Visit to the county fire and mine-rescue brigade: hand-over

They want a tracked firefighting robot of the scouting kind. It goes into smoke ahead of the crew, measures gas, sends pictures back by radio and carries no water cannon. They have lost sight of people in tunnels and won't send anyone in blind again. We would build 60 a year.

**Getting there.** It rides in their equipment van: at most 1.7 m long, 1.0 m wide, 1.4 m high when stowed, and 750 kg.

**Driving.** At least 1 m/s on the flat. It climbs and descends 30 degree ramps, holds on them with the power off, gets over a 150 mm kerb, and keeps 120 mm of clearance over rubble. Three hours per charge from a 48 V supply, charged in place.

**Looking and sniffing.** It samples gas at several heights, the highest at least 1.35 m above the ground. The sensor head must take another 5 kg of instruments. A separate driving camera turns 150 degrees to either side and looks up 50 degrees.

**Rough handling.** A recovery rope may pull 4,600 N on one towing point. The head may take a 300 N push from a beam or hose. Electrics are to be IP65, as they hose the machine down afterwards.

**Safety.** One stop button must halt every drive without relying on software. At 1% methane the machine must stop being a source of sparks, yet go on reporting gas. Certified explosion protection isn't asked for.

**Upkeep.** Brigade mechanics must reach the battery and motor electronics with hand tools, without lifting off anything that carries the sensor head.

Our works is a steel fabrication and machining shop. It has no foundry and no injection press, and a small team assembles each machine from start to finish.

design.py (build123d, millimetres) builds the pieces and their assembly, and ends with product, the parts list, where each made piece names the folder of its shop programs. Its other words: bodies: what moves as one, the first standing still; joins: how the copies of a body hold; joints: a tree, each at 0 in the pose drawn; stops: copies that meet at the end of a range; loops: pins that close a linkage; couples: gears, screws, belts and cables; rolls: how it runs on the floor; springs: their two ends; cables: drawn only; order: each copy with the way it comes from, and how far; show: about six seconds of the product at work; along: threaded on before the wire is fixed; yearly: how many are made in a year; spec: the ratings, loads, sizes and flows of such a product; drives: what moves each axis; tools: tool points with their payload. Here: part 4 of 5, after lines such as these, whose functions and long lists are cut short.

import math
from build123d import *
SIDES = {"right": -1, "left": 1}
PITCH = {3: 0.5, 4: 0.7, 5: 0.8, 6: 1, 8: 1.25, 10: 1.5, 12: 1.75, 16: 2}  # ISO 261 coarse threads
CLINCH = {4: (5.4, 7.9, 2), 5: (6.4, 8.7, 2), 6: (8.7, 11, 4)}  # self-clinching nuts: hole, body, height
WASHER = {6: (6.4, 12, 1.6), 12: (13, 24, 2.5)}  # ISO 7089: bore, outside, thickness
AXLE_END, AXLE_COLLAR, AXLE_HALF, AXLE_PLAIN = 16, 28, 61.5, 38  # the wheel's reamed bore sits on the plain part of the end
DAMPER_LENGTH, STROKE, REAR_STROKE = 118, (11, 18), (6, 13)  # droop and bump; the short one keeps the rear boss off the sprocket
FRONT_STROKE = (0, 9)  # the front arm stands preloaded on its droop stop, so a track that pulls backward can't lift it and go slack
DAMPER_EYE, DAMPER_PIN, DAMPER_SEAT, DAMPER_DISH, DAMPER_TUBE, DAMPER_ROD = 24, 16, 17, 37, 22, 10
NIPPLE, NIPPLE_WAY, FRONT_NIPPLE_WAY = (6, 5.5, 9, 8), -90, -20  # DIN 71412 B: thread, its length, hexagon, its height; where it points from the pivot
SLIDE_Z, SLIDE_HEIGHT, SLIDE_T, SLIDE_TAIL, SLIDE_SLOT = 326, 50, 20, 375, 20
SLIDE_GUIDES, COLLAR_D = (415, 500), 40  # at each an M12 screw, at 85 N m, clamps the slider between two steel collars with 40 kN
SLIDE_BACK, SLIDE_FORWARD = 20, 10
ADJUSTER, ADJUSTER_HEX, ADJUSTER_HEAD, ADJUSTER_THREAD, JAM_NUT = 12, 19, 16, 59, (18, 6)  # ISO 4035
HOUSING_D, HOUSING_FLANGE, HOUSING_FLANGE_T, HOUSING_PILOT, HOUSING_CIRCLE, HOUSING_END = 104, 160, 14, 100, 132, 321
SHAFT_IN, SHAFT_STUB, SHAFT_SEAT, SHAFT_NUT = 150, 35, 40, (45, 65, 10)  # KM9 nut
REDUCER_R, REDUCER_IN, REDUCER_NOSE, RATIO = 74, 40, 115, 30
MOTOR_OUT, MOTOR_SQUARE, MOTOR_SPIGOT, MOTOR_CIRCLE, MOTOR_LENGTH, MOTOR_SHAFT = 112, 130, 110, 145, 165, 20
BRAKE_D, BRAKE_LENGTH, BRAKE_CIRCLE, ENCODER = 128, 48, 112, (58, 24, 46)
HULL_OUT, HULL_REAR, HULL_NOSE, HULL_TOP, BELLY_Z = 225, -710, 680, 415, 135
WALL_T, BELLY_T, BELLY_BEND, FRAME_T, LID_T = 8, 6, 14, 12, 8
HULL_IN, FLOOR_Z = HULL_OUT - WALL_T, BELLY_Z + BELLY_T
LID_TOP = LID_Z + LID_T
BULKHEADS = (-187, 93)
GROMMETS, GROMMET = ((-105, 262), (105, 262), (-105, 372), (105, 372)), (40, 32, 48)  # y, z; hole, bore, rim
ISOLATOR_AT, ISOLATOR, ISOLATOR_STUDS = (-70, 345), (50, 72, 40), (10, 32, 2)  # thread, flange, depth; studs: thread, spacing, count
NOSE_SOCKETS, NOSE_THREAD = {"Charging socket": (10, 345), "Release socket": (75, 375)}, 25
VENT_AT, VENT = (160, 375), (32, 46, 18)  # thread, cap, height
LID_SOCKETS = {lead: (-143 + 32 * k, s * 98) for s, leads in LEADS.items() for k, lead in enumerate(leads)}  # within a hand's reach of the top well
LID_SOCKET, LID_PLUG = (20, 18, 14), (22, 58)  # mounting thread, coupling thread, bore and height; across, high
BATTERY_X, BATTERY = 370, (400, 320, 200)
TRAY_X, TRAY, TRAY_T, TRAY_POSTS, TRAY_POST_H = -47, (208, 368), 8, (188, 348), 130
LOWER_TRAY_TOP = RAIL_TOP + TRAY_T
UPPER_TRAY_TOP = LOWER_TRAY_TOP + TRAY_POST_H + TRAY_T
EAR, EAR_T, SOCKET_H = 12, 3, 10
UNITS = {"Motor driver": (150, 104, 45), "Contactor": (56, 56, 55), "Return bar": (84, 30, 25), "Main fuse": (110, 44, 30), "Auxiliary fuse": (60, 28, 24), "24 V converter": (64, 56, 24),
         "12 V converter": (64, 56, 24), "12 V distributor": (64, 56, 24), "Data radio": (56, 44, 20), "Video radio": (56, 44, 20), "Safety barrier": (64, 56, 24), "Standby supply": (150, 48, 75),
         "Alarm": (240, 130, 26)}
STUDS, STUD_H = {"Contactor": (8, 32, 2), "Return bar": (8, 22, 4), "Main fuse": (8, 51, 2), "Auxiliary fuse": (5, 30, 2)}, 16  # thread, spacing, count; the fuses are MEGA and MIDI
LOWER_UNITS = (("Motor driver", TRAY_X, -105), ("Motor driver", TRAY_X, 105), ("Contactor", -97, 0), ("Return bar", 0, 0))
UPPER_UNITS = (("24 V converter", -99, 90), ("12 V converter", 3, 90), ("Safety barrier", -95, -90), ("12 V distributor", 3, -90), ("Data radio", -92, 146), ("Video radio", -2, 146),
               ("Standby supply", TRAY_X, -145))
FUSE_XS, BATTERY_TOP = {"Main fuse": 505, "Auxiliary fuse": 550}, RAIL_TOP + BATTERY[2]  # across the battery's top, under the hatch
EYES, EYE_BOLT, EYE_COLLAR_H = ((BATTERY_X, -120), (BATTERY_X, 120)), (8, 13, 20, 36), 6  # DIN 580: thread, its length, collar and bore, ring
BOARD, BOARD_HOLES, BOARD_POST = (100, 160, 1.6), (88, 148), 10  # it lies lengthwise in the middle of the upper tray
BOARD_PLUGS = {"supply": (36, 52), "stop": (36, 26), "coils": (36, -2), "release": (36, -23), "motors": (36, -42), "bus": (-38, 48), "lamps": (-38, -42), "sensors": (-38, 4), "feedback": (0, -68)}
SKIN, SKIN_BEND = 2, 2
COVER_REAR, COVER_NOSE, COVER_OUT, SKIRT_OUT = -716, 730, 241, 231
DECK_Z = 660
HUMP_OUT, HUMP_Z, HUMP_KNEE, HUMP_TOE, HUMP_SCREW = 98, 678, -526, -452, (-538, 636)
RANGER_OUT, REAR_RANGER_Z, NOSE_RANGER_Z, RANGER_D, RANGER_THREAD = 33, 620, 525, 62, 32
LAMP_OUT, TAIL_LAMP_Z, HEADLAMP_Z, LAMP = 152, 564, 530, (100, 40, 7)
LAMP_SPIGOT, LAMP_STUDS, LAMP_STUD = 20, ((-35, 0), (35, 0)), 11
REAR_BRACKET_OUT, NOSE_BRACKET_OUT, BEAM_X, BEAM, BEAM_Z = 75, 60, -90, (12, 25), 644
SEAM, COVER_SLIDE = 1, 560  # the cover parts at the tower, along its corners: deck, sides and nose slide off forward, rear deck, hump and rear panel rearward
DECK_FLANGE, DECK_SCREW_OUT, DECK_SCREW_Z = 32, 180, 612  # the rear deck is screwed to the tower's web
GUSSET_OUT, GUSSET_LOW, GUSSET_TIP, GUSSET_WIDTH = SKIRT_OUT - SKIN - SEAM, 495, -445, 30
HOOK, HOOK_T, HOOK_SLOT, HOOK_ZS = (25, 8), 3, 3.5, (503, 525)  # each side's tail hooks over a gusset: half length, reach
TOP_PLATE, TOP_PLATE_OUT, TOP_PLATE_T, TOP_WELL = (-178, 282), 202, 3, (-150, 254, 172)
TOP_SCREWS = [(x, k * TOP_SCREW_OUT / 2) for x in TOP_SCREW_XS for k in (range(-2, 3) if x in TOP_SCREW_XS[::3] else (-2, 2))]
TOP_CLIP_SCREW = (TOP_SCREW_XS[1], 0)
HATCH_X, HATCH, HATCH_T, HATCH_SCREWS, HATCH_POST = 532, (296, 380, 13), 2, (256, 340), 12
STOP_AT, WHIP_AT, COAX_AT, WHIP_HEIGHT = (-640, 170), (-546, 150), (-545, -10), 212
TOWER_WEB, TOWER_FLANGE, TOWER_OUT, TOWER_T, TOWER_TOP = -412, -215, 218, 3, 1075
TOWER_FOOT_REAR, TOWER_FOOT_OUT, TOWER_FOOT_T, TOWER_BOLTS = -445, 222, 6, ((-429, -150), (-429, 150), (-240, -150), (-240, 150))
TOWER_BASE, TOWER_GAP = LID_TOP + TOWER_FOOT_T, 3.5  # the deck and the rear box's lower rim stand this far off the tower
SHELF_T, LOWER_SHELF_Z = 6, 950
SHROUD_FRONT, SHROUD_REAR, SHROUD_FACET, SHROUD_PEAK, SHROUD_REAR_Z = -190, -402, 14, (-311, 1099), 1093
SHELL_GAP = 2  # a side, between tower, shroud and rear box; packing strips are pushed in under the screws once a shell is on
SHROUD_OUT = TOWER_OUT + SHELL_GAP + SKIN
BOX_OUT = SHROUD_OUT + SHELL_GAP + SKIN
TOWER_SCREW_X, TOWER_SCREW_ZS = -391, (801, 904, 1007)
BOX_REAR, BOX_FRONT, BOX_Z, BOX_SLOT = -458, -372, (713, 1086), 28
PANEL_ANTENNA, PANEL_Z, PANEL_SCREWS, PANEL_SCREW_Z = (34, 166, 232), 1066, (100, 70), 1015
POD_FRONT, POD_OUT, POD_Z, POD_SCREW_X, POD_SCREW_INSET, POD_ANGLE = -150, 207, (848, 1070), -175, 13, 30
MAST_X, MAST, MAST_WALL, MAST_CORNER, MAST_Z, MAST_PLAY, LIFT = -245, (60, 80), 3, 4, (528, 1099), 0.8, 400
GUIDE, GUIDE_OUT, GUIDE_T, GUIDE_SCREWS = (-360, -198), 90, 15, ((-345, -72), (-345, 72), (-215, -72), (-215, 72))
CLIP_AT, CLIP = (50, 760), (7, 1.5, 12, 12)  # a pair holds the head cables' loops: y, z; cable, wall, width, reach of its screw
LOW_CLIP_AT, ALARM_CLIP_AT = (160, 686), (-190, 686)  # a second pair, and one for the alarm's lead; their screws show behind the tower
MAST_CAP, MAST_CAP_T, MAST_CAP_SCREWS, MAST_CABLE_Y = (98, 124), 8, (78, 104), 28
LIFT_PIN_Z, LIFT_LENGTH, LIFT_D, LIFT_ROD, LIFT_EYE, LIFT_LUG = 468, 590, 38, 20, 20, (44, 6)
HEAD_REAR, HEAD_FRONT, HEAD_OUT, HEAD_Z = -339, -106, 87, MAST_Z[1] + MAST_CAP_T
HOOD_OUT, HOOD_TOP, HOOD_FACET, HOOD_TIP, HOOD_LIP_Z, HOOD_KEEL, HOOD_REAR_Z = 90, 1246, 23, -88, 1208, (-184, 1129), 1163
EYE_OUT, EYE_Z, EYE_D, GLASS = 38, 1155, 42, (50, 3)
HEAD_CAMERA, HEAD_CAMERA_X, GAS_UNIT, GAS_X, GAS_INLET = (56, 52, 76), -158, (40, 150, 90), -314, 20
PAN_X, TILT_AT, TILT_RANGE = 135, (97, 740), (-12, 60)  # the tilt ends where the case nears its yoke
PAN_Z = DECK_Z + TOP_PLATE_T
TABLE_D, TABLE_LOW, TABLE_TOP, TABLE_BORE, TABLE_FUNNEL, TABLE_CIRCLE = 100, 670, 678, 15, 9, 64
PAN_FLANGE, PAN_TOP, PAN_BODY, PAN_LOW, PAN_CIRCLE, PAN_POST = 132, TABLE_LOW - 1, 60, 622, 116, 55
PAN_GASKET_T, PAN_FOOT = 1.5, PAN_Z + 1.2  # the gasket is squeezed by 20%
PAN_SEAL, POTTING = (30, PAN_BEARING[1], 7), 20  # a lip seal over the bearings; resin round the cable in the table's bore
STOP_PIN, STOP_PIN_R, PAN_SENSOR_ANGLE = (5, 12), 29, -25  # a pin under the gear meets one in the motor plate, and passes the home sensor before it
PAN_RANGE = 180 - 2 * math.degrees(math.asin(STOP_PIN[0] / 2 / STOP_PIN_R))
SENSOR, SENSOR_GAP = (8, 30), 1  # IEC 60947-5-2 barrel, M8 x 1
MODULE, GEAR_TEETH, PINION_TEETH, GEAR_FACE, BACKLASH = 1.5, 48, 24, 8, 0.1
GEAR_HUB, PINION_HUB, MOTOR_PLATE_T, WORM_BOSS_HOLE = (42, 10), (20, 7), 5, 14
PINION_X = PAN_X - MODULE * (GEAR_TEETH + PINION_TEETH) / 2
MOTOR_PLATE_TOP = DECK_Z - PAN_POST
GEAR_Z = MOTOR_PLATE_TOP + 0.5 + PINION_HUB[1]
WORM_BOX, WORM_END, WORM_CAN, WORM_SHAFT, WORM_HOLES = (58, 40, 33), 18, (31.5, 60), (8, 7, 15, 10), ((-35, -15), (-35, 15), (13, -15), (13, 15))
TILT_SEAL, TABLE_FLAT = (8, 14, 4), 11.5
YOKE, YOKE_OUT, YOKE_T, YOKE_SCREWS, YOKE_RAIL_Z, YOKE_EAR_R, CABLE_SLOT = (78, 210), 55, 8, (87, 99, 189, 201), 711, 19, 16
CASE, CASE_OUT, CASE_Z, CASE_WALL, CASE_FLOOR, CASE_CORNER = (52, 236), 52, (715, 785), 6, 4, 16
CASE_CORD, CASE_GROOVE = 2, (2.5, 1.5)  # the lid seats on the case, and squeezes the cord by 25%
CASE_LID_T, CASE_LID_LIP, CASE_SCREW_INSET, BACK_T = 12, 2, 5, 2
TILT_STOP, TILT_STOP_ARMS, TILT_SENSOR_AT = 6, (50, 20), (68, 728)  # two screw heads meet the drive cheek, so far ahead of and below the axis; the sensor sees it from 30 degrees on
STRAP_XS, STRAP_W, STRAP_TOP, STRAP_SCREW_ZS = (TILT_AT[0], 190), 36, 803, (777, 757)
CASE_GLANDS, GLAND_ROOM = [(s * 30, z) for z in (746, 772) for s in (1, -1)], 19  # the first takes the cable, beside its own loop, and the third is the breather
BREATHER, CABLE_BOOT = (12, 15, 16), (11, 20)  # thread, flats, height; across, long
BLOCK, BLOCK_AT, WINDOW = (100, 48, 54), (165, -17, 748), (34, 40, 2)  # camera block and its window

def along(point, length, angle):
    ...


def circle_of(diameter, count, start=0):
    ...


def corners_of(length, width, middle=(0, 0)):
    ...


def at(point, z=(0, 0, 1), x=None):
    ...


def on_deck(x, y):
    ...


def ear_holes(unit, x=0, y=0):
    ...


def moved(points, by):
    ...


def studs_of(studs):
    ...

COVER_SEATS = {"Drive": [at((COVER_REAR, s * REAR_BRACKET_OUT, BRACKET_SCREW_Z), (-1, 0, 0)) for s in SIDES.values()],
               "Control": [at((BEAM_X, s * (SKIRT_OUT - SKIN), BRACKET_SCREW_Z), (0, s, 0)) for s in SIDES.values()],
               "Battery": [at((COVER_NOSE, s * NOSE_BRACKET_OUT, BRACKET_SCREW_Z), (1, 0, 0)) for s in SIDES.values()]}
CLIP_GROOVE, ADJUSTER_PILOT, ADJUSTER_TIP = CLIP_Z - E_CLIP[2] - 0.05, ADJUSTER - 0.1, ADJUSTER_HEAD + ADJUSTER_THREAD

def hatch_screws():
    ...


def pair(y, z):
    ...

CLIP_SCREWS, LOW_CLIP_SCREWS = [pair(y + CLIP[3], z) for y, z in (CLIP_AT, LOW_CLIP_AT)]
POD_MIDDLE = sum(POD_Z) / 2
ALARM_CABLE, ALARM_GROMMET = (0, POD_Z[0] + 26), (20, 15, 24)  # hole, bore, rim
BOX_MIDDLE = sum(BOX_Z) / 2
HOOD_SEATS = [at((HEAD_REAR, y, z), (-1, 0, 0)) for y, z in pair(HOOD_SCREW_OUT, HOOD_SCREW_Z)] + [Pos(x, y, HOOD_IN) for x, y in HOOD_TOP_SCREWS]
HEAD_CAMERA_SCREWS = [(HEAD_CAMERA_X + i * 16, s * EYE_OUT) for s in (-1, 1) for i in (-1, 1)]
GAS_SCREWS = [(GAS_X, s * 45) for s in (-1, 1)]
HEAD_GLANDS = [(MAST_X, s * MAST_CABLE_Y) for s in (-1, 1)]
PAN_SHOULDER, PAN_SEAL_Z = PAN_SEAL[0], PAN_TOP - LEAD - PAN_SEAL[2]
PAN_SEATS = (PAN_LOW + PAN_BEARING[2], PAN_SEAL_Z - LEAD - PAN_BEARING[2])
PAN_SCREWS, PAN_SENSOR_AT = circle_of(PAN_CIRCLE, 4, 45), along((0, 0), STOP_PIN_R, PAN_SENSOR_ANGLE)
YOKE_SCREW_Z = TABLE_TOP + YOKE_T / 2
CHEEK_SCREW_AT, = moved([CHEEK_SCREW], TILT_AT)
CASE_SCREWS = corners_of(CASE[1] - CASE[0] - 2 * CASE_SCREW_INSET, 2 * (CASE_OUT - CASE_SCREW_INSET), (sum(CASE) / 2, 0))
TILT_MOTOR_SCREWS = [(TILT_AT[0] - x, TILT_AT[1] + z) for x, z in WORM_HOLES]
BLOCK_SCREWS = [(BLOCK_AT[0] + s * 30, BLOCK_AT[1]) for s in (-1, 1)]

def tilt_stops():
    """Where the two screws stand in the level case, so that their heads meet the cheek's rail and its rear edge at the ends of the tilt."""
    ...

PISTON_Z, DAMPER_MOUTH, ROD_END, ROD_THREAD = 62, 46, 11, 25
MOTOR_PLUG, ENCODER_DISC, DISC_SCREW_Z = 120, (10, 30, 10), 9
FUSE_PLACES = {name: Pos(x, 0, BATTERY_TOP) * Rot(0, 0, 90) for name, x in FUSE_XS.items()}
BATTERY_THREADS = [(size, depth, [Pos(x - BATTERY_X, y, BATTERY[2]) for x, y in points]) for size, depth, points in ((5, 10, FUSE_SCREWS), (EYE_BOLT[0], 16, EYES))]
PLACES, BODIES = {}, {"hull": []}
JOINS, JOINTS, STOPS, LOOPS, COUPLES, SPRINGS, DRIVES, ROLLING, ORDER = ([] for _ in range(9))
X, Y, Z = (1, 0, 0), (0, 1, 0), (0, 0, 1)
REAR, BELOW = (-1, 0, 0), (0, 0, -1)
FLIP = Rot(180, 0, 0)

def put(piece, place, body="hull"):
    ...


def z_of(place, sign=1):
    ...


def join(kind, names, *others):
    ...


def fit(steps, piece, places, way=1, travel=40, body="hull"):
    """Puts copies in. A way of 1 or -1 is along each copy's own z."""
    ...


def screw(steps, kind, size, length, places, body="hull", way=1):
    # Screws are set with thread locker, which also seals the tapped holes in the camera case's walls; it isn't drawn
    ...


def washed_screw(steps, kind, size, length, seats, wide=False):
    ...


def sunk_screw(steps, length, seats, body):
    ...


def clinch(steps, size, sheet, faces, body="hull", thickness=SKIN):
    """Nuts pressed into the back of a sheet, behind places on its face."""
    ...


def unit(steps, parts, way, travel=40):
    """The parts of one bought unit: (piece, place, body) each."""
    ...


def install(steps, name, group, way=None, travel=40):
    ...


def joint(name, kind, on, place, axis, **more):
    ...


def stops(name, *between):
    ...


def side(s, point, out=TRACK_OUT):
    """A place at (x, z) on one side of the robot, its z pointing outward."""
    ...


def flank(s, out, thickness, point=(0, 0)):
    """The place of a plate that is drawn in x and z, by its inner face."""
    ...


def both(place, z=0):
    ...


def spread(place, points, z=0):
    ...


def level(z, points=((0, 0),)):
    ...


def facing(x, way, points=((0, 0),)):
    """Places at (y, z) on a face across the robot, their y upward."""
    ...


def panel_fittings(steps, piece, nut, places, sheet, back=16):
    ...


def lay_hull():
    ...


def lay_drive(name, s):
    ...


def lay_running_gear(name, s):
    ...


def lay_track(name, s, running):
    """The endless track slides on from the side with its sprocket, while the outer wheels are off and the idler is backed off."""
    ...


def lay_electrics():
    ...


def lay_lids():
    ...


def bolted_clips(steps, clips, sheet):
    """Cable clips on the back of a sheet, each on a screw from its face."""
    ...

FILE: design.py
def lay_frame(steps):
    foot, = fit(steps, "Tower foot", level(LID_TOP), None)
    join("weld", fit(steps, "Lift lug", [flank(s, LIFT_EYE / 2, LIFT_LUG[1], (MAST_X, LIFT_PIN_Z)) for s in SIDES.values()], Z), foot)
    frame, = join("weld", fit(steps, "Tower frame", level(0)), foot)
    join("weld", fit(steps, "Lower shelf", level(LOWER_SHELF_Z), X, 220) + fit(steps, "Upper shelf", level(TOWER_TOP)), frame)
    clinch(steps, 6, frame, [side(s, (TOWER_SCREW_X, z), TOWER_OUT) for s in SIDES.values() for z in TOWER_SCREW_ZS], thickness=TOWER_T)
    upper, lower = [[at((TOWER_WEB + TOWER_T, s * y, z), X, (0, s, 0)) for s in SIDES.values()] for y, z in (CLIP_AT, LOW_CLIP_AT)]
    clinch(steps, 5, frame, facing(TOWER_WEB + TOWER_T, X, CLIP_SCREWS), thickness=TOWER_T)
    fit(steps, "Cable clip", upper)
    screw(steps, "Button", 5, 8, facing(TOWER_WEB + TOWER_T + 2 * CLIP[1], X, CLIP_SCREWS))
    bolted_clips(steps, lower + [at((TOWER_WEB + TOWER_T, *ALARM_CLIP_AT), X, (0, -1, 0))], TOWER_T)
    for z, way in ((TOWER_TOP + SHELF_T, 1), (LOWER_SHELF_Z - GUIDE_T, -1)):
        fit(steps, "Mast guide", level(z), way)
        seats = [both(place, GUIDE_T / 2)[way < 0] for place in level(z + GUIDE_T / 2, GUIDE_SCREWS)]
        washed_screw(steps, "Cap", 6, 25, seats, wide=True)


def lay_mast(tower):
    steps, pin = [], Pos(MAST_X, 0, LIFT_PIN_Z)
    mast, = fit(steps, "Mast", level(0, [(MAST_X, 0)]), None, body="lift")
    join("weld", fit(steps, "Mast cap", level(MAST_Z[1], [(MAST_X, 0)]), body="lift"), mast)
    actuator = unit(steps, [("Lift housing", pin), ("Lift rod", pin, "lift")], -1, 560)
    join("press", fit(steps, "Lift pin", facing(MAST_X + MAST[0] / 2, X, [(0, LIFT_PIN_Z + LIFT_LENGTH)]), 1, 65, "lift"), mast)
    install(tower, "mast", steps, Z, 660)
    head, nut = both(side(-1, (MAST_X, LIFT_PIN_Z), 0), LIFT_EYE / 2 + LIFT_LUG[1])
    screw(tower, "Cap", 10, 45, [head], way=[(0, -50, 0), (300, 0, 200)])
    fit(tower, "Lock nut M10", [nut], [(0, 20, 0), (300, 0, 200)])
    joint("lift", "slide", "hull", pin, Z, range=[0, LIFT])
    stops("lift", *actuator)
    DRIVES.append({"joint": "lift", "by": actuator, "rated": 500, "peak": 750, "speed": 20, "brake": True})  # no brake, but a self-locking screw


def lay_shroud(tower):
    steps, ears = [], facing(SHROUD_FRONT, X, ear_holes("Alarm", 0, POD_MIDDLE))
    shroud, = fit(steps, "Shroud", level(0), None)
    clinch(steps, 5, shroud, ears)
    fit(steps, "Alarm grommet", facing(SHROUD_FRONT, X, [ALARM_CABLE]), 1, 8)
    pod_screws = {s: [side(s, (POD_SCREW_X, z), POD_OUT) for z in (POD_Z[0] + POD_SCREW_INSET, POD_Z[1] - POD_SCREW_INSET)] for s in SIDES.values()}
    for s, places in pod_screws.items():
        angle, = join("weld", fit(steps, "Pod angle", [at((SHROUD_FRONT, s * (POD_OUT - SKIN), POD_MIDDLE), (0, 0, -s))], X), shroud)
        clinch(steps, 4, angle, [place * Pos(0, 0, -SKIN) for place in places])
    fit(steps, "Alarm", facing(SHROUD_FRONT, X, [(0, POD_MIDDLE)]))
    screw(steps, "Button", 5, 8, [ear * Pos(0, 0, EAR_T) for ear in ears])
    fit(steps, "Alarm pod", [at((POD_FRONT, 0, POD_MIDDLE), X, Z)], 1, 50)
    screw(steps, "Button", 4, 8, sum(pod_screws.values(), []))
    install(tower, "shroud with alarm", steps, X, 220)
    fit(tower, "Packing strip", [flank(s, TOWER_OUT, SHELL_GAP) for s in SIDES.values()], REAR)
    steps = []
    fit(steps, "Rear box", [at((BOX_REAR, 0, BOX_MIDDLE), REAR, BELOW)], None)
    fit(steps, "Panel antenna", level(PANEL_Z, [(BOX_REAR, 0)]), REAR)
    screw(steps, "Button", 5, 10, facing(BOX_REAR + SKIN, X, corners_of(*PANEL_SCREWS, (0, PANEL_SCREW_Z))))
    install(tower, "rear box with antenna", steps, REAR, 50)
    fit(tower, "Packing strip", [flank(s, SHROUD_OUT, SHELL_GAP) for s in SIDES.values()], X)
    screw(tower, "Button", 6, 16, [side(s, (TOWER_SCREW_X, z), BOX_OUT) for s in SIDES.values() for z in TOWER_SCREW_ZS])


def lay_head(tower):
    steps, floor = [], HEAD_Z + SKIN
    tray, = fit(steps, "Head tray", level(0), None, body="lift")
    clinch(steps, 4, tray, HOOD_SEATS, "lift")
    for s in SIDES.values():
        join("weld", fit(steps, "Head side", [flank(s, HEAD_OUT - SKIN, SKIN)], (0, s, 0), body="lift"), tray)
    for kind, y in (("Thermal", -EYE_OUT), ("Infrared", EYE_OUT)):
        join("glue", fit(steps, f"{kind} window", facing(HEAD_FRONT - SKIN, REAR, [(y, EYE_Z)]), body="lift"), tray)
        fit(steps, f"{kind} camera", level(floor, [(HEAD_CAMERA_X, y)]), [(-25, 0, 0), (0, 0, 150)], body="lift")
    fit(steps, "Gas detector", level(floor, [(GAS_X, 0)]), Z, 150, "lift")
    for kind, length, points in (("Cap", 8, HEAD_CAMERA_SCREWS), ("Button", 10, GAS_SCREWS)):
        screw(steps, kind, 4, length, [place * FLIP for place in level(HEAD_Z, points)], "lift")
    install(tower, "head", steps, Z)
    screw(tower, "Button", 5, 10, level(floor, corners_of(*MAST_CAP_SCREWS, (MAST_X, 0))), "lift")
    fit(tower, "Gland M12", level(floor, HEAD_GLANDS), 1, 150, "lift")
    steps = []
    top, = fit(steps, "Hood top", level(0), None, body="lift")
    for s in SIDES.values():
        join("weld", fit(steps, "Hood side", [flank(s, HOOD_OUT - SKIN, SKIN)], (0, s, 0), body="lift"), top)
    install(tower, "hood", steps, Z, 130)
    screw(tower, "Button", 4, 6, [seat * Pos(0, 0, SKIN) for seat in HOOD_SEATS], "lift")


def lay_tower():
    """The tower goes on and comes off whole, by four screws and the plugs of its leads."""
    tower = []
    for lay in (lay_frame, lay_mast, lay_shroud, lay_head):
        lay(tower)
    install(ORDER, "tower", tower, Z)
    for bolts, way in ((TOWER_BOLTS[:2], -1), (TOWER_BOLTS[2:], 1)):
        screw(ORDER, "Cap", 8, 25, level(TOWER_BASE, bolts), way=[(0, 0, 60), (way * 400, 0, 0)])


def lay_camera(cover):
    steps, axis, posts, pin = [], Pos(PAN_X, 0, 0), moved(PAN_SCREWS, (PAN_X, 0)), STOP_PIN[1] / 2
    fit(steps, "Top plate", level(0), None)
    bolted_clips(steps, [Pos(TOP_CLIP_SCREW[0] - CLIP[3], TOP_CLIP_SCREW[1], DECK_Z) * FLIP], TOP_PLATE_T)
    fit(steps, "Pan gasket", [axis * Pos(0, 0, (PAN_Z + PAN_FOOT - PAN_GASKET_T) / 2)])
    housing, = fit(steps, "Pan housing", [axis], 1, 50)
    fit(steps, "Pan post", level(MOTOR_PLATE_TOP, posts), -1, 10)
    screw(steps, "Button", 5, 16, level(PAN_TOP, posts))
    upper, lower = [[("Pan bearing outer ring", seat), ("Pan bearing inner ring", seat, "pan")] for seat in both(axis * Pos(0, 0, sum(PAN_SEATS) / 2), (PAN_SEATS[1] - PAN_SEATS[0]) / 2)]
    rings = [unit(steps, upper, 1)]
    seal = fit(steps, "Pan seal", [axis * Pos(0, 0, PAN_SEAL_Z)], 1, 15)
    table, = fit(steps, "Turntable", [axis], 1, 75, "pan")  # a tube anvil backs the upper inner ring through the empty lower seat
    rings.append(unit(steps, lower, 1))  # one sleeve presses both rings at once, while table and housing flange are each backed
    join("press", [outer for outer, _ in rings] + seal, housing)
    join("press", [inner for _, inner in rings], table)
    resin = put("Potting", axis * Pos(0, 0, TABLE_TOP - TABLE_FUNNEL - POTTING), "pan")
    steps.append({"put": join("glue", [resin], table), "in_place": "poured"})
    wheel, = fit(steps, "Pan gear", [axis * Pos(0, 0, GEAR_Z)], -1, 30, "pan")
    screw(steps, "Set", 5, 8, [at((PAN_X, TABLE_FLAT + 8, GEAR_Z - GEAR_HUB[1] / 2), Y)], "pan")
    runner = join("press", fit(steps, "Stop pin", [axis * Pos(-STOP_PIN_R, 0, GEAR_Z - pin)], -1, 15, "pan"), wheel)

    drive, seat = [], Pos(PINION_X, 0, MOTOR_PLATE_TOP - MOTOR_PLATE_T)
    mesh = Pos(PINION_X, 0, GEAR_Z) * Rot(0, 0, 180 / PINION_TEETH)
    bed, = fit(drive, "Pan motor plate", level(seat.position.Z, [(PAN_X, 0)]), None)
    buffer = join("press", fit(drive, "Stop pin", [axis * Pos(STOP_PIN_R, 0, MOTOR_PLATE_TOP - pin)], 1, 15), bed)
    fit(drive, "Home sensor", spread(axis, [PAN_SENSOR_AT], GEAR_Z - pin - SENSOR_GAP), -1, 10)
    pan_motor = unit(drive, [("Worm motor", seat), ("Worm shaft", seat * Rot(0, 0, 180 / PINION_TEETH), "pan motor")], -1, 25)
    screw(drive, "Button", 4, 10, spread(seat, WORM_HOLES, MOTOR_PLATE_T))
    pinion, = fit(drive, "Pan pinion", [mesh], 1, 20, "pan motor")
    screw(drive, "Set", 4, 6, [mesh * at((0, WORM_SHAFT[1] - WORM_SHAFT[0] / 2 + 6, -PINION_HUB[1] / 2), Y)], "pan motor")
    install(steps, "pan drive", drive, BELOW, 30)
    screw(steps, "Button", 5, 12, [place * FLIP for place in level(seat.position.Z, posts)])

    fit(steps, "Yoke base", level(TABLE_TOP), body="pan")
    screw(steps, "Cap", 5, 16, level(TABLE_TOP + YOKE_T, moved(circle_of(TABLE_CIRCLE, 4, 45), (PAN_X, 0))), "pan")
    catch, = fit(steps, "Drive cheek", [flank(1, YOKE_OUT, YOKE_T)], Y, body="pan")
    screw(steps, "Cap", 4, 16, [side(1, (x, YOKE_SCREW_Z), YOKE_OUT + YOKE_T) for x in YOKE_SCREWS], "pan")

    box, seat = [], at((TILT_AT[0], CASE_OUT - CASE_WALL, TILT_AT[1]), Y, REAR)
    case, = fit(box, "Camera case", level(0), None, body="tilt")
    tilt_motor = unit(box, [("Worm motor", seat, "tilt"), ("Worm shaft", seat, "pan")], [(0, -17, 0), (0, 0, 80)])
    sunk_screw(box, 12, [side(1, point, CASE_OUT) for point in TILT_MOTOR_SCREWS], "tilt")
    join("press", fit(box, "Tilt seal", [side(1, TILT_AT, CASE_OUT - TILT_SEAL[2] - 0.7)], 1, 20, "tilt"), case)
    fit(box, "Camera block", level(CASE_Z[0] + CASE_FLOOR, [BLOCK_AT[:2]]), Z, 80, "tilt")
    sunk_screw(box, 10, [place * FLIP for place in level(CASE_Z[0], BLOCK_SCREWS)], "tilt")
    join("glue", fit(box, "Camera window", facing(CASE[1] - WINDOW[2], X, [BLOCK_AT[1:]]), body="tilt"), case)
    heads = screw(box, "Cap", TILT_STOP, 8, [side(1, point, CASE_OUT) for point in tilt_stops()], "tilt")
    fit(box, "Home sensor", [side(1, TILT_SENSOR_AT, YOKE_OUT - SENSOR_GAP)], -1, 10, "tilt")
    fit(box, "Breather", facing(CASE[0], REAR, CASE_GLANDS[2:3]), 1, 12, "tilt")
    _, *spares = fit(box, "Gland M12", facing(CASE[0], REAR, CASE_GLANDS[:1] + CASE_GLANDS[1::2]), 1, 12, "tilt")
    for gland, place in zip(spares, facing(CASE[0] - 2, REAR, CASE_GLANDS[1::2])):
        join("press", fit(box, "Gland plug", [place], 1, 30, "tilt"), gland)  # the gland's rubber is screwed tight on it
    join("glue", fit(box, "Gland plate", facing(CASE[0] - BACK_T, X), REAR, body="tilt"), case)
    fit(box, "Camera cord", level(-CASE_GROOVE[1] / 2), body="tilt")
    fit(box, "Camera lid", level(CASE_Z[1]), body="tilt")
    screw(box, "Cap", 4, 20, level(CASE_Z[1] + CASE_LID_T, CASE_SCREWS), "tilt")
    for piece, x in zip(("Rear strap", "Front strap"), STRAP_XS):
        fit(box, piece, level(0, [(x, 0)]), Z, 90, "tilt")
    screw(box, "Button", 5, 8, [side(s, point, CASE_OUT + SKIN) for s in SIDES.values() for point in zip(STRAP_XS, STRAP_SCREW_ZS)], "tilt")
    install(steps, "camera", box, (0, -1, 0), 130)
    screw(steps, "Cap", 4, 20, [Pos(CHEEK_SCREW_AT[0], YOKE_OUT + YOKE_T / 2, CHEEK_SCREW_AT[1])], "pan")
    join("clamp", [catch], tilt_motor[1])

    cheek = []
    plate, = fit(cheek, "Pivot cheek", [flank(-1, YOKE_OUT, YOKE_T)], None, body="pan")
    join("press", fit(cheek, "Tilt bush", [side(-1, TILT_AT, YOKE_OUT) * FLIP], 1, 10, "pan"), plate)
    install(steps, "pivot cheek with bush", cheek, (0, -1, 0))
    screw(steps, "Cap", 4, 16, [side(-1, (x, YOKE_SCREW_Z), YOKE_OUT + YOKE_T) for x in YOKE_SCREWS], "pan")
    fit(steps, "Shoulder screw", [side(-1, TILT_AT, CASE_OUT + SKIN)], 1, 25, "tilt")
    install(cover, "deck camera", steps, Z, 110)
    screw(cover, "Button", 5, 8, [on_deck(*point) * Pos(0, 0, TOP_PLATE_T) for point in TOP_SCREWS])

    joint("pan", "hinge", "hull", axis * Pos(0, 0, PAN_Z), Z, range=[-PAN_RANGE, PAN_RANGE])
    joint("pan motor", "hinge", "hull", mesh, Z)
    joint("tilt", "hinge", "pan", side(1, TILT_AT, 0), (0, -1, 0), range=list(TILT_RANGE))
    stops("pan", *runner, *buffer)
    STOPS.extend({"joint": "tilt", "at": end, "between": [head, catch]} for end, head in zip(TILT_RANGE, heads))
    COUPLES.append({"follows": "pan motor", "drive": "pan", "ratio": -GEAR_TEETH / PINION_TEETH, "between": [pinion, wheel]})
    DRIVES.append({"joint": "pan", "by": pan_motor, "rated": 6, "peak": 10, "speed": 24, "brake": True})  # no brake, but a self-locking worm
    DRIVES.append({"joint": "tilt", "by": tilt_motor, "rated": 3.5, "peak": 5.5, "speed": 48, "brake": True})  # no brake, but a self-locking worm


def lay_end_panel(steps, x, way, sheet, ranger_z, lamp, lamp_z):
    panel_fittings(steps, "Ranger", "Panel nut M32", facing(x, way, pair(RANGER_OUT, ranger_z)), sheet, 45)
    lamps = facing(x, way, pair(LAMP_OUT, lamp_z))
    fit(steps, lamp, lamps, 1, 20)
    fit(steps, "Lock nut M4", [seat * FLIP for place in lamps for seat in spread(place, LAMP_STUDS, -sheet)], 1, LAMP_STUD)


def cover_screws(*bays):
    washed_screw(ORDER, "Button", 6, 12, [seat * Pos(0, 0, SKIN) for bay in bays for seat in COVER_SEATS[bay]])

def lay_rear_cover():
    steps, holes = [], pair(DECK_SCREW_OUT, DECK_SCREW_Z)
    deck, = fit(steps, "Rear deck", level(0), None)
    clinch(steps, 6, deck, facing(TOWER_WEB, X, holes))
    cheeks = join("weld", fit(steps, "Hump side", [flank(s, HUMP_OUT - SKIN, SKIN) for s in SIDES.values()], Z), deck)
    studs = [side(s, HUMP_SCREW, HUMP_OUT) for s in SIDES.values()]
    for cheek, place in zip(cheeks, studs):
        clinch(steps, 5, cheek, [place])
    hump = join("weld", fit(steps, "Hump top", level(0), Z, 80), *cheeks)
    gussets = join("weld", fit(steps, "Rear gusset", [flank(s, GUSSET_OUT - SKIN, SKIN) for s in SIDES.values()], BELOW), deck)
    join("weld", fit(steps, "Rear panel", facing(COVER_REAR - SKIN, X), REAR), deck, *gussets, *cheeks, *hump)
    screw(steps, "Button", 5, 8, studs)  # the leads under the hump are tied to these
    fit(steps, "Inset panel", facing(COVER_REAR - 2 * SKIN, X), REAR)
    lay_end_panel(steps, COVER_REAR - 2 * SKIN, REAR, 2 * SKIN, REAR_RANGER_Z, "Tail lamp", TAIL_LAMP_Z)
    panel_fittings(steps, "Whip antenna", "Panel nut M12", [on_deck(*WHIP_AT)], SKIN)
    panel_fittings(steps, "Gland M12", "Panel nut M12", level(HUMP_Z, [COAX_AT]), SKIN)
    button = unit(steps, [("Stop body", on_deck(*STOP_AT)), ("Stop head", on_deck(*STOP_AT), "stop button")], 1, 50)
    fit(steps, "Panel nut M22", [on_deck(*STOP_AT) * Pos(0, 0, -SKIN) * FLIP], 1, 50)
    joint("stop button", "slide", "hull", on_deck(*STOP_AT), z_of(on_deck(*STOP_AT), -1), range=[0, 5], holds_by=button)
    stops("stop button", *button)
    install(ORDER, "rear cover", steps, REAR, 320)
    washed_screw(ORDER, "Button", 6, 12, facing(TOWER_WEB + TOWER_T, X, holes))
    cover_screws("Drive")


def lay_front_cover():
    """Four screws free it. It slides forward past the tower with camera and hatch on it, and bares the lids of battery and drivers."""
    steps = []
    deck, = fit(steps, "Deck", level(0), None)
    clinch(steps, 5, deck, [on_deck(*point) for point in TOP_SCREWS] + hatch_screws())
    walls = fit(steps, "Right cover side", level(0), (0, -1, 0))
    fit(steps, "Deck beam", [side(-1, (BEAM_X, BEAM_Z), 0)], [(0, 20, 0), (0, 0, -250)])
    walls = join("weld", walls + fit(steps, "Left cover side", level(0), Y), deck)
    for s, wall in zip(SIDES.values(), walls):
        join("weld", fit(steps, "Cover hook", [at((COVER_REAR + GUSSET_WIDTH + 2 * SEAM, s * (SKIRT_OUT - SKIN), z), (0, 0, -s)) for z in HOOK_ZS], (0, -s, 0)), wall)
    join("weld", fit(steps, "Nose panel", facing(COVER_NOSE, X), X), deck, *walls)
    screw(steps, "Button", 5, 12, [side(s, (BEAM_X, BEAM_Z), COVER_OUT) for s in SIDES.values()])
    lay_end_panel(steps, COVER_NOSE + SKIN, X, SKIN, NOSE_RANGER_Z, "Headlamp", HEADLAMP_Z)
    fit(steps, "Hatch spacer", hatch_screws())
    fit(steps, "Hatch", [on_deck(HATCH_X, 0) * Pos(0, 0, HATCH_POST + HATCH_T)])
    screw(steps, "Button", 5, 20, [place * Pos(0, 0, HATCH_POST + HATCH_T) for place in hatch_screws()])
    lay_camera(steps)
    fit(ORDER, "Lid plug", level(LID_TOP, LID_SOCKETS.values()), [(0, 0, 70), (180, 0, 0), (0, 0, 200)])
    install(ORDER, "front cover", steps, [(COVER_SLIDE, 0, 0), (0, 0, 300)])
    cover_screws("Control", "Battery")


def lay_out():
    lay_hull()
    for name, s in SIDES.items():
        lay_drive(name, s)
        lay_track(name, s, lay_running_gear(name, s))
    for lay in (lay_electrics, lay_lids, lay_tower, lay_rear_cover, lay_front_cover):
        lay()


lay_out()

RED, BLACK, ZINC = "#c8141e paint", "black paint", "zinc steel"
PLATE, SHEET, BAR, C45, ALLOY = "structural steel S355", "steel DC01", "mild steel S235", "steel C45", "alloy steel 42CrMo4"
LIGHT, STAINLESS, ACETAL = "aluminium 6061-T6", "stainless steel 304", "acetal (POM)"
MADE = {
    (PLATE, BLACK): ("Belly", "Hull side", "Bulkhead", "Rail", "Top frame", "Outrigger", "Tow lug", "Bumper plate", "Drive lid", "Control lid", "Battery lid", "Right inner plate",
                     "Left inner plate", "Outer plate", "Arm plate", "Rear arm plate", "Front arm plate", "Pivot boss", "Wheel boss", "Roller boss", "Carrier foot", "Carrier leg", "Slider",
                     "Tower foot", "Lift lug", "Lower shelf", "Upper shelf", "Service lid", "Blind boss", "Cover bracket", "Cover foot", "Drive cheek"),
    (BAR, BLACK): ("Road wheel", "Roller wheel", "Idler wheel", "Wheel cap", "Roller cap", "Hub washer", "Sprocket disc", "Abutment", "Deck beam", "Tower frame"),
    (C45, BLACK): ("Bearing housing", "Sprocket hub"),
    (C45, ZINC): ("Axle", "Roller axle", "Adjuster", "Pan gear", "Pan pinion", "Slider collar", "Slider clamp"),
    (C45, "nickel"): ("Sleeve",),
    (ALLOY, "nickel"): ("Output shaft", "Damper pin", "Damper sleeve"),
    ("wear steel 450 HB", BLACK): ("Sprocket",),
    ("spring steel", BLACK): ("Spring", "Rear spring", "Front spring"),
    (SHEET, RED): ("Deck", "Rear deck", "Rear gusset", "Cover hook", "Right cover side", "Left cover side", "Hump side", "Hump top", "Rear panel", "Nose panel", "Shroud", "Pod angle", "Rear box", "Hood top", "Hood side"),
    (SHEET, BLACK): ("Inset panel", "Top plate", "Alarm pod", "Head tray", "Head side", "Rear strap", "Front strap"),
    (STAINLESS, "stainless steel"): ("Hatch", "Packing strip"),
    ("stainless steel 420", "ground steel"): ("Seal ring",),
    (LIGHT, "aluminium"): ("Lower tray", "Upper tray", "Pan motor plate", "Camera case", "Camera lid"),
    (LIGHT, "black anodised"): ("Mast", "Mast cap", "Pan housing", "Turntable", "Yoke base", "Pivot cheek", "Gland plate"),
    (ACETAL, "black plastic"): ("Damper spacer", "Mast guide"),
    ("rubber NBR", "black rubber"): ("Drive gasket", "Control gasket", "Battery gasket", "Service gasket", "Pan gasket"),
    ("rubber NR", "black rubber"): ("Road tyre", "Roller tyre"),
    ("FR4", "green"): ("Controller board",),
}
STANDARD = {**{f"Lock nut M{size}": f"ISO10511 M{size}" for size in (4, 5, 10, 16)}, **{f"Clinch nut M{size}": f"CLINCH M{size}" for size in CLINCH},
            **{f"Washer M{size}": f"ISO7089 M{size}" for size in WASHER}, "Jam nut": "ISO4035 M12", "E-clip": "DIN6799 9", "Housing O-ring": "ORING 148x2.5", "Gland M12": "GLAND M12",
            "Isolator O-ring": "ORING 56x2", "Fitting O-ring": "ORING 36x2", "Screw O-ring": "ORING 4x1",
            "Sprocket dowel": "ISO2338 6x20", "Stop pin": "ISO2338 5x12", "Pan bearing outer ring": "BEARING 6005", "Pan bearing inner ring": "BEARING 6005"}
SCREW_NORMS = {"Cap": "ISO4762", "Button": "ISO7380", "Countersunk": "ISO10642", "Set": "ISO4026"}
STANDARD.update({piece: f"{SCREW_NORMS[piece.split()[0]]} {piece.split()[2]}" for piece in PLACES if " screw M" in piece})


def threads(size, length, places=(Pos(),), male=False, pitch=None):
    """Threads that run along -z of each place."""
    return [{"male": male, "d": size, "pitch": pitch or PITCH[size], "from": tuple(place.position), "to": tuple((place * Pos(0, 0, -length)).position)} for place in places]


def bought(name, material, finish, grams, *tapping):
    return {"bought": name, "material": material, "finish": finish, "grams": grams, **({"threads": sum(tapping, [])} if tapping else {})}


def panel_nut(size, height, grams):
    return bought(f"thin panel nut M{size}x1.5", "brass", "nickel", grams, threads(size, height, level(height), pitch=1.5))


def stud(size, length):
    return threads(size, length, male=True, pitch=1.5)


def underside(points):
    return [place * FLIP for place in level(0, points)]


REDUCER, MOTOR = "helical-bevel reducer 30:1, 450 N m, hollow shaft 35", "brushless motor 48 V 2.5 kW 3000 rpm, 8 N m, 130 flange"
BRAKE, SHAFT_ENCODER = "motor holding brake, spring-applied, 23 N m, 24 V 30 W, with encoder seat", "hollow-shaft kit encoder 1024 lines, 5 V"
DAMPER, REAR_DAMPER, FRONT_DAMPER = [f"damper {DAMPER_LENGTH} mm between eyes, {sum(stroke)} mm stroke, with spring seat and end stops" for stroke in (STROKE, REAR_STROKE, FRONT_STROKE)]
TAPER, BALL, SMALL_BALL = "taper roller bearing 30209, 45 x 85 x 20.75", "sealed ball bearing 6204-2RS C3, 20 x 47 x 14", "sealed ball bearing 6004-2RS C3, 20 x 42 x 12"
ACTUATOR, WORM = "in-line linear actuator 24 V 500 N 20 mm/s, stroke 400, self-locking, with end switches and two-channel Hall encoder, IP65", "worm gear motor 24 V 10 rpm, 3.5 N m, 58 x 40, shaft 8 mm, with Hall encoder, sealed IP65"
STOP = "sealed mushroom stop switch, latching, 22 mm, IP67, 2 NC, 24 V 6 A"
ROD_THREADS = threads(DAMPER_ROD, ROD_THREAD - ROD_END, level(ROD_THREAD), male=True)
HEAD_CAMERA_THREADS = threads(4, 9, underside([(x - HEAD_CAMERA_X, 0) for x, _ in HEAD_CAMERA_SCREWS[:2]]))
BOUGHT = {
    "Track": bought("endless rubber track 150 x 66 x 50 with steel cords and cores", "rubber", "black rubber", 32000),
    "Reducer case": bought(REDUCER, "cast iron", "grey paint", 11500, threads(10, 22, level(HULL_IN, circle_of(HOUSING_CIRCLE, 6))),
                           threads(8, 20, facing(REDUCER_NOSE, X, moved(circle_of(MOTOR_CIRCLE, 4, 45), (0, MOTOR_OUT))))),
    "Reducer output": bought(REDUCER, "steel", "steel", 3800),
    "Reducer input": bought(REDUCER, "steel", "steel", 280),
    "Motor stator": bought(MOTOR, "aluminium, iron and copper", "black paint", 7800, threads(6, 14, level(MOTOR_LENGTH, circle_of(BRAKE_CIRCLE, 3, -90)))),
    "Motor rotor": bought(MOTOR, "steel", "steel", 3700),
    "Brake body": bought(BRAKE, "steel", ZINC, 2344, threads(3, 10, level(BRAKE_LENGTH, circle_of(ENCODER[2], 2)))),
    "Brake rotor": bought(BRAKE, "steel and friction lining", "steel", 255),
    "Encoder case": bought(SHAFT_ENCODER, "PA6", "black plastic", 60),
    "Encoder disc": bought(SHAFT_ENCODER, "aluminium", "aluminium", 15, threads(3, 9, [at((0, ENCODER_DISC[1] / 2 - 1, DISC_SCREW_Z), Y)])),
    "Taper cup": bought(TAPER, "bearing steel 100Cr6", "ground steel", 158),
    "Taper cone": bought(TAPER, "bearing steel 100Cr6", "ground steel", 322),
    "Shaft nut": bought("self-locking slotted nut KM9, M45x1.5", "steel", "steel", 120, threads(SHAFT_NUT[0], SHAFT_NUT[2], level(SHAFT_NUT[2]), pitch=1.5)),
    "Shaft seal": bought("rotary shaft seal 55 x 85 x 8, type AS, NBR", "rubber NBR", "black rubber", 45),
    "Wheel bearing outer ring": bought(BALL, "bearing steel 100Cr6", "ground steel", 72),
    "Wheel bearing inner ring": bought(BALL, "bearing steel 100Cr6", "ground steel", 34),
    "Roller bearing outer ring": bought(SMALL_BALL, "bearing steel 100Cr6", "ground steel", 46),
    "Roller bearing inner ring": bought(SMALL_BALL, "bearing steel 100Cr6", "ground steel", 23),
    "Wheel seal": bought("rotary shaft seal 30 x 47 x 7, type AS, NBR, stainless spring", "rubber NBR", "black rubber", 14),
    "Roller seal": bought("rotary shaft seal 30 x 42 x 7, type AS, NBR, stainless spring", "rubber NBR", "black rubber", 9),
    "Pan seal": bought("rotary shaft seal 30 x 47 x 7, type AS, NBR, stainless spring", "rubber NBR", "black rubber", 14),
    "Grease nipple": bought("grease nipple M6, DIN 71412 B, 45 degrees", "steel", ZINC, 6, threads(*NIPPLE[:2], male=True)),
    "Stub key": bought("parallel key DIN6885 A 10 x 8 x 50", C45, "steel", 30),
    "Hub key": bought("parallel key DIN6885 A 12 x 8 x 50", C45, "steel", 36),
    "Pivot bush": bought("flanged sintered bush 25 x 32 x 20, flange 39 x 3.5", "sintered bronze", "bronze", 50),
    "Damper body": bought(DAMPER, "steel", BLACK, 240),
    "Damper rod": bought(DAMPER, "steel", "chrome", 40, ROD_THREADS),
    "Rear damper body": bought(REAR_DAMPER, "steel", BLACK, 250),
    "Rear damper rod": bought(REAR_DAMPER, "steel", "chrome", 40, ROD_THREADS),
    "Front damper body": bought(FRONT_DAMPER, "steel", BLACK, 265),
    "Front damper rod": bought(FRONT_DAMPER, "steel", "chrome", 40, ROD_THREADS),
    "Damper eye": bought("screw-on damper eye M10 with spring seat, bore 18", "steel", ZINC, 120, threads(DAMPER_ROD, ROD_THREAD - ROD_END, level(ROD_THREAD))),
    "Damper bush": bought("flanged plain bush 16 x 18 x 17, flange 24, self-lubricating plastic", "PA6 glass-filled", "grey plastic", 1.6),
    "Grommet": bought("rubber grommet, hole 40, bore 32, wall 6", "rubber EPDM", "black rubber", 8),
    "Alarm grommet": bought("rubber grommet, hole 20, bore 15, wall 2", "rubber EPDM", "black rubber", 2),
    "Cable clip": bought("nylon cable clamp for 7 mm, one M5 screw", "PA6", "black plastic", 1.5),
    "Breather": bought("pressure equalising vent plug M12 x 1.5 with PTFE membrane and O-ring, IP68", "PA6", "black plastic", 3, stud(BREATHER[0], 8)),
    "Gland plug": bought("blanking pin for an M12 gland", "PA6", "white plastic", 1),
    "Camera cord": bought("O-ring cord 2 mm, NBR, joined to a loop of 520 mm", "rubber NBR", "black rubber", 2),
    "Potting": bought("polyurethane potting resin", "polyurethane resin", "black plastic", 3),
    "Home sensor": bought("inductive proximity switch M8 x 1, 24 V, NPN, 4 mm on any metal, IP67", "brass", "nickel", 12, threads(*SENSOR, male=True, pitch=1)),
    "Sealing washer M10": bought("sealing washer M10, steel ring with a bonded NBR lip", "steel", ZINC, 1),
    "Sealing washer M6": bought("sealing washer M6, steel ring with a bonded NBR lip", "steel", ZINC, 0.4),
    "Tilt seal": bought("lip seal 8 x 14 x 4, NBR", "rubber NBR", "black rubber", 1),
    "Lift pin": bought("slotted spring pin ISO 8752 10 x 60, heavy duty, 70.16 kN", "spring steel", "oiled spring steel", 22),
    "Pivot washer": bought("heavy washer DIN 7349 M12, 13 x 30 x 6", "steel", "blackened steel", 27),
    "Wide washer M6": bought("wide washer ISO 7093 M6, 6.4 x 18 x 1.6", "steel", ZINC, 2.8),
    "Wide washer M8": bought("hardened clamping washer DIN 6340 M8, 8.4 x 23 x 4", "steel", ZINC, 11),
    "Isolator": bought("battery isolator switch 48 V 250 A, IP67, M50, two M10 studs and an auxiliary contact", "PA6", "black plastic", 290, stud(ISOLATOR[0], 16)),
    "Charging socket": bought("charging socket 60 V 30 A with cap, IP67, M25", "aluminium", "black plastic", 120, stud(NOSE_THREAD, 10)),
    "Release socket": bought("four-pole socket 24 V 5 A with cap, IP67, M25", "aluminium", "black plastic", 100, stud(NOSE_THREAD, 10)),
    "Vent": bought("battery housing vent M32, IP67: breathing membrane, and relief at 0.1 bar", "aluminium", "black anodised", 50, stud(VENT[0], 14)),
    "Battery": bought("LiFePO4 battery 48 V 100 Ah 200 A with protection board, thermistors, and inputs to trip and to reset it, in a steel case with tapped inserts", "cells in steel", "blue paint", 55000,
                      *[threads(*tapping) for tapping in BATTERY_THREADS]),
    "Eye bolt": bought("eye bolt DIN580 M8, 140 kg, steel C15E, zinc-plated", "forged steel C15E", ZINC, 47, threads(*EYE_BOLT[:2], male=True)),
    "Motor driver": bought("brushless motor driver 48 V 60 A, 120 A peak, CAN, with encoder input", "aluminium", "aluminium", 1100),
    "Contactor": bought("sealed DC contactor 250 A with precharge, coil 24 V, two M8 studs", "PA6", "black plastic", 430),
    "Main fuse": bought("MEGA fuse 58 V 200 A in its holder, two M8 studs", "PA6", "black plastic", 130),
    "Auxiliary fuse": bought("MIDI fuse 58 V 20 A in its holder, two M5 studs", "PA6", "black plastic", 40),
    "Return bar": bought("insulated bus bar 250 A, four M8 studs", "PA6 and brass", "black plastic", 170),
    "24 V converter": bought("DC converter 48 V to 24 V 10 A", "aluminium", "aluminium", 190),
    "12 V converter": bought("DC converter 48 V to 12 V 5 A", "aluminium", "aluminium", 190),
    "12 V distributor": bought("electronic circuit breaker 12 V, six channels of 1 A, self-resetting", "PA6", "grey plastic", 90),
    "Safety barrier": bought("intrinsically safe supply 12 V 0.5 A with isolators for CAN and RS-485, and two loop-powered ones for contacts", "PA6", "blue plastic", 120),
    "Standby supply": bought("intrinsically safe standby supply 12 V 1 A, Ex ia, with its own potted LiFePO4 cells of 6 Ah, protection board, thermistor and isolated charger", "cells in PA6", "blue plastic", 950),
    "Data radio": bought("intrinsically safe data radio 900 MHz 1 W, 12 V, with CAN, RS-485 and a remote switch output", "aluminium", "black paint", 90),
    "Video radio": bought("video radio 1.4 GHz 2 W, 12 V, three channels and a serial line", "aluminium", "black paint", 110),
    "Tray post": bought("male-female hexagon standoff M5 x 130 + 6, 8 across flats", "steel", ZINC, 56, threads(5, 6, male=True), threads(5, 12, level(TRAY_POST_H))),
    "Board post": bought("male-female hexagon standoff M3 x 10 + 4, 5.5 across flats", "brass", "brass", 2, threads(3, 4, male=True), threads(3, 7, level(BOARD_POST))),
    "Pan post": bought("hexagon standoff M5 x 55, 8 across flats", "steel", ZINC, 20, threads(5, 12, level(PAN_POST) + [FLIP])),
    "Hatch spacer": bought("spacer sleeve 5.3 x 10 x 12", "aluminium", "aluminium", 2),
    "Lid socket": bought("keyed circular panel socket M20 x 1.5 with power, signal or coaxial contacts, 60 V 6 A, IP67", "brass", "nickel", 35, stud(LID_SOCKET[0], LID_T),
                         threads(LID_SOCKET[1], 9, level(LID_SOCKET[2]), male=True, pitch=1)),
    "Lid plug": bought("keyed circular cable plug with coupling nut M18 x 1 and cord grip, 60 V 6 A, IP67", "brass and PA6", "black plastic", 45, threads(LID_SOCKET[1], 9, level(LID_SOCKET[2]), pitch=1)),
    "Ranger": bought("ultrasonic ranger 12 V, 0.2 to 5 m, IP67, M32", "aluminium", "aluminium", 90, stud(RANGER_THREAD, 14)),
    "Tail lamp": bought("LED tail lamp 24 V 3 W, IP67, with two M4 studs", "PC", "dark grey plastic", 60, threads(4, LAMP_STUD, level(0, LAMP_STUDS), male=True)),
    "Headlamp": bought("LED headlamp 24 V 9 W, IP67, with two M4 studs", "aluminium and PC", "white plastic", 80, threads(4, LAMP_STUD, level(0, LAMP_STUDS), male=True)),
    "Whip antenna": bought("whip antenna 900 MHz, M12 stud", "steel and TPU", "black plastic", 50, stud(12, 12)),
    "Panel antenna": bought("panel antenna 1.4 GHz, N socket", "ASA", "black plastic", 650, threads(5, 10, facing(0, X, corners_of(*PANEL_SCREWS, (0, PANEL_SCREW_Z - PANEL_Z))))),
    "Alarm": bought("sound and light alarm 24 V 6 W, 105 dB, IP66", "PC", "dark grey plastic", 700),
    "Panel nut M12": panel_nut(12, 3, 2), "Panel nut M22": panel_nut(22, 4, 7), "Panel nut M32": panel_nut(32, 4, 11), "Panel nut M50": panel_nut(50, 5, 48),
    "Stop body": bought(STOP, "PA6", "black plastic", 42, stud(22, 13)),
    "Stop head": bought(STOP, "PA6", "red plastic", 14),
    "Lift housing": bought(ACTUATOR, "aluminium", "aluminium", 1200),
    "Lift rod": bought(ACTUATOR, "stainless steel", "stainless steel", 450),
    "Gas detector": bought("intrinsically safe six-gas detector with pump, 12 V 3 W, RS-485 and alarm contact, IP65", "ABS", "yellow plastic", 650, threads(4, 10, underside(moved(GAS_SCREWS, (-GAS_X, 0))))),
    "Thermal camera": bought("thermal camera 384 x 288, 12 V 2 W, IP67", "aluminium", "black paint", 260, HEAD_CAMERA_THREADS),
    "Infrared camera": bought("infrared night camera 1080p, 12 V 4 W, IP67", "aluminium", "black paint", 240, HEAD_CAMERA_THREADS),
    "Camera block": bought("zoom camera block 1080p, 12 V 4 W", "aluminium", "black paint", 280, threads(4, 9, underside(moved(BLOCK_SCREWS, (-BLOCK_AT[0], -BLOCK_AT[1]))))),
    "Thermal window": bought("coated germanium window 50 x 3", "germanium", "dark grey plastic", 31),
    "Infrared window": bought("toughened glass window 50 x 3", "glass", "clear", 15),
    "Camera window": bought("toughened glass window 40 x 2", "glass", "clear", 6),
    "Worm motor": bought(WORM, "zinc alloy", "zinc alloy", 390, threads(4, 7, level(0, WORM_HOLES))),
    "Worm shaft": bought(WORM, "steel", "steel", 19),
    "Tilt bush": bought("flanged plain bush 8 x 10 x 7.5, flange 15, plastic", "PA6", "grey plastic", 0.5),
    "Shoulder screw": bought("stainless shoulder bolt M6, shoulder 8 x 10", "steel", "steel", 11, threads(6, 9.5, male=True)),
}
PIECES = {**{piece: {"folder": piece.lower().replace(" ", "_"), "material": material, "finish": finish} for (material, finish), pieces in MADE.items() for piece in pieces},
          **{piece: {"bought": name, **({"finish": ZINC} if " screw M" in piece else {})} for piece, name in STANDARD.items()}, **BOUGHT}
PIECES["Gland M12"]["finish"] = "nickel"
for spindle in ("Axle", "Roller axle"):
    PIECES[spindle]["threads"] = threads(AXLE_END, AXLE_HALF - AXLE_PLAIN, both(Pos(), AXLE_HALF), male=True)
PIECES["Adjuster"]["threads"] = threads(ADJUSTER, ADJUSTER_THREAD - 3, level(ADJUSTER_TIP), male=True)
PIECES["Slider"]["threads"] = threads(ADJUSTER, SLIDE_GUIDES[0] - SLIDE_FORWARD - SLIDE_SLOT / 2 - SLIDE_TAIL, [at((SLIDE_TAIL, SLIDE_Z, SLIDE_T / 2), REAR)])


def cable(diameter, *points, finish="black rubber"):
    """Each point is a place, the way that the cable runs there, and its body if that isn't the hull."""
    CABLES.append({"d": diameter, "finish": finish, "through": [[body[0] if body else "hull", place, way] for place, way, *body in points]})


def to_socket(lead, start, diameter=5):
    """From a terminal in the control bay up to the back of a lid socket."""
    cable(diameter, (start, Z), ((*LID_SOCKETS[lead], LID_TOP - LID_SOCKET[2]), Z))


def from_plug(lead):
    return ((*LID_SOCKETS[lead], LID_TOP + LID_PLUG[1]), Z)


def along_cover(lead, z):
    """From a plug rearward along the outside of the tower, so that the lead comes and goes with the rear cover."""
    x, y = LID_SOCKETS[lead]
    wall = math.copysign((TOWER_OUT + COVER_OUT - SKIN) / 2, y)
    return (from_plug(lead), ((x - 10, 1.6 * y, z - 5), (-1, math.copysign(3, y), 0)), ((TOWER_FLANGE, wall, z), REAR), ((TOWER_WEB - 20, wall, z), REAR))


def spare_turn(x, y, z, radius=45):
    """A loose turn in a lead to the nose: it lets the front cover slide forward until the plugs lie open behind it."""
    return [((*along((x, y + radius), radius, 90 * k - 90), z + 2.5 * k), (*along((0, 0), 1, 90 * k), 0)) for k in range(5)]


def terminal(name, x=0, y=0, k=0):
    z, (_, at_x, at_y) = [(z, entry) for z, units in ((LOWER_TRAY_TOP, LOWER_UNITS), (UPPER_TRAY_TOP, UPPER_UNITS)) for entry in units if entry[0] == name][k]
    return (at_x + x, at_y + y, z + UNITS[name][2] + (0 if name in STUDS else SOCKET_H))


def lug(name, k):
    """Where a cable's lug lies on stud k of a fuse holder, the contactor or the return bar."""
    place = FUSE_PLACES.get(name) or next(Pos(x, y, LOWER_TRAY_TOP) for unit_name, x, y in LOWER_UNITS if unit_name == name)
    return tuple((place * Pos(*studs_of(STUDS[name])[k], UNITS[name][2] + STUD_H / 2)).position)


def plug(name, x=0):
    return (TRAY_X - BOARD_PLUGS[name][1] + x, BOARD_PLUGS[name][0], UPPER_TRAY_TOP + BOARD_POST + BOARD[2] + SOCKET_H)


def bridge(diameter, start, end, top, finish="black rubber"):
    """A cable that arches from one terminal to another."""
    cable(diameter, (start, Z), (((start[0] + end[0]) / 2, (start[1] + end[1]) / 2, top), (end[0] - start[0], end[1] - start[1], 0)), (end, BELOW), finish=finish)


def grommet(k, y, z, way=REAR):
    """Through bulkhead k."""
    return [((BULKHEADS[k] + i * way[0] * 7, y, z), way) for i in (-1, 1)]


# Supply rails and what hangs on them
#   48 V, 200 A: battery - isolator - 200 A fuse - contactor - both motor drivers (60 A rated, 120 A peak each), on 35 mm2, and back by the return bar.
#   48 V, 20 A: auxiliary fuse - both converters, ahead of the contactor, and back by the return bar. Charging socket - the battery's protection board, 30 A.
#   24 V, 10 A: converter - controller board. Its lamp (0.75 and 0.25 A), alarm (0.25 A) and sensor outputs each have a self-resetting fuse.
#   24 V, 5 A: a blade fuse on the board - the stop button's two contacts - switched outputs for both brakes (1.25 A each), the contactor's coil (0.2 A) and the drive relay's.
#   24 V behind that relay: the bridges for lift (1.7 A, limited to 2.6), pan and tilt (0.6 A each, limited to 0.94). A motor whose Hall lines stand still is switched off.
#   12 V, 5 A: converter - video radio, and the distributor, with a channel for each camera (0.35 A at most), one for the barrier and one that charges the standby supply (0.9 A).
#   12 V, 0.5 A: barrier - rangers (0.1 A), on cables of their own. They answer on the board's RS-485 line.
#   12 V, 1 A, intrinsically safe: standby supply - gas detector and data radio (0.5 A in all, 12 hours on its own cells). The isolator's auxiliary contact switches it on.
#   Gas readings: RS-485 from the detector straight to the data radio, so that they need neither battery nor board.
#   Track motors: three phases and Hall lines from their drivers, on 16 mm cables. Their encoders: the drivers' inputs. Drivers, and data radio through the barrier: CAN from the board.
#   Lift, pan and tilt: Hall lines and the two home sensors share the motors' cables; the lift's end switches cut its motor inside it.
#   Cameras: coaxial cores and the zoom's serial line to the video radio.
#   The stop button opens the coils' supply, so contactor and relay cut all five drives and both brakes close, without software.
#   At 0.5% of methane the detector warns the operator, who can still back out. At 1% its contact trips the battery, through the barrier, and all that could spark goes dead.
#   Detector and data radio go on reporting. Once the gas has cleared, the operator resets the battery by the radio's switch output, through the barrier, and drives on.
#   Both nose sockets are capped and dead in use: the protection board connects the charging socket only to a charger, and both are mated in fresh air only.
#   To tow a dead robot, with its isolator off, 24 V at the release socket opens both brakes. Its four cores end in pairs at the board's release plug and reach the brakes,
#   behind the blocking diodes, through the break contacts of two relays, which cut the socket off whenever the board has power.
#   Leads inside the hull end in lugs or in keyed plugs, of which only the socket block is drawn, and the leads under the cover are tied down
CABLES, POWER, BLUE, SILVER = [], "orange rubber", "#1f3fa0 plastic", "silver plastic"
LOW, HIGH = GROMMETS[0][1], GROMMETS[2][1]
BATTERY_FRONT, BATTERY_REAR, FITTING_BACK, OVER_BATTERY = BATTERY_X + BATTERY[0] / 2, BATTERY_X - BATTERY[0] / 2, HULL_NOSE - 30, BATTERY_TOP + 14
ISOLATOR_LUGS = [(HULL_NOSE - ISOLATOR[2] - STUD_H / 2, y, z) for y, z in moved(studs_of(ISOLATOR_STUDS), ISOLATOR_AT)]
cable(11, ((BATTERY_FRONT, *ISOLATOR_LUGS[0][1:]), X), (ISOLATOR_LUGS[0], X), finish=POWER)
cable(11, (ISOLATOR_LUGS[1], Z), ((590, -66, 399), REAR), ((545, -68, 399), REAR), (lug("Main fuse", 0), Y), finish=POWER)
cable(6, (lug("Main fuse", 0), X), (lug("Auxiliary fuse", 0), X))
cable(11, (lug("Main fuse", 1), REAR), ((420, 45, OVER_BATTERY + 6), REAR), ((200, 85, OVER_BATTERY), REAR), ((148, 100, 322), BELOW), *grommet(1, 105, LOW), ((10, 50, 275), (-2, -1, 0)),
      (lug("Contactor", 1), (-2, -1, -1)), finish=POWER)
cable(6, (lug("Auxiliary fuse", 1), Y), ((520, 85, OVER_BATTERY + 8), REAR), ((200, 100, OVER_BATTERY + 8), REAR), *grommet(1, 105, HIGH + 8), ((-40, 100, 385), REAR), (terminal("24 V converter", 12, 8), BELOW))
bridge(6, terminal("24 V converter", 18, -6), terminal("12 V converter", -18, -6), 366)  # their feed and their return
cable(11, ((BATTERY_REAR, -105, LOW), REAR), *grommet(1, -105, LOW), ((48, -55, 250), (-1, 2, -1)), (lug("Return bar", 3), (0, 1, -1)))
cable(6, (lug("Return bar", 0), Z), ((10, 12, 250), X), ((74, 34, 292), Z), ((74, 49, 342), Z), ((44, 69, 374), (-2, 1, 0)), (terminal("12 V converter", 12), BELOW))
cable(10, ((FITTING_BACK, *NOSE_SOCKETS["Charging socket"]), REAR), ((BATTERY_FRONT, *NOSE_SOCKETS["Charging socket"]), REAR))
cable(6, ((FITTING_BACK, *NOSE_SOCKETS["Release socket"]), REAR), ((520, 145, OVER_BATTERY), REAR), ((250, 145, OVER_BATTERY), REAR), *grommet(1, 105, HIGH - 6), ((30, 50, 385), (-1, -0.3, 0)),
      (plug("release"), BELOW))
cable(5, (terminal("Safety barrier", 18, -4), Z), ((-20, -105, 385), X), *grommet(1, -105, HIGH, X), ((BATTERY_REAR, -105, 345), X))  # the methane trip and its reset
cable(4, ((HULL_NOSE - ISOLATOR[2], ISOLATOR_AT[0], ISOLATOR_AT[1] + 16), REAR), ((590, -110, 385), (-1, -1, 0)), ((520, -145, OVER_BATTERY), REAR), ((250, -145, OVER_BATTERY), REAR),
      *grommet(1, -112, HIGH + 6), ((45, -135, 408), (-2, -1, 0)), (terminal("Standby supply", 60), BELOW), finish=BLUE)  # the auxiliary contact
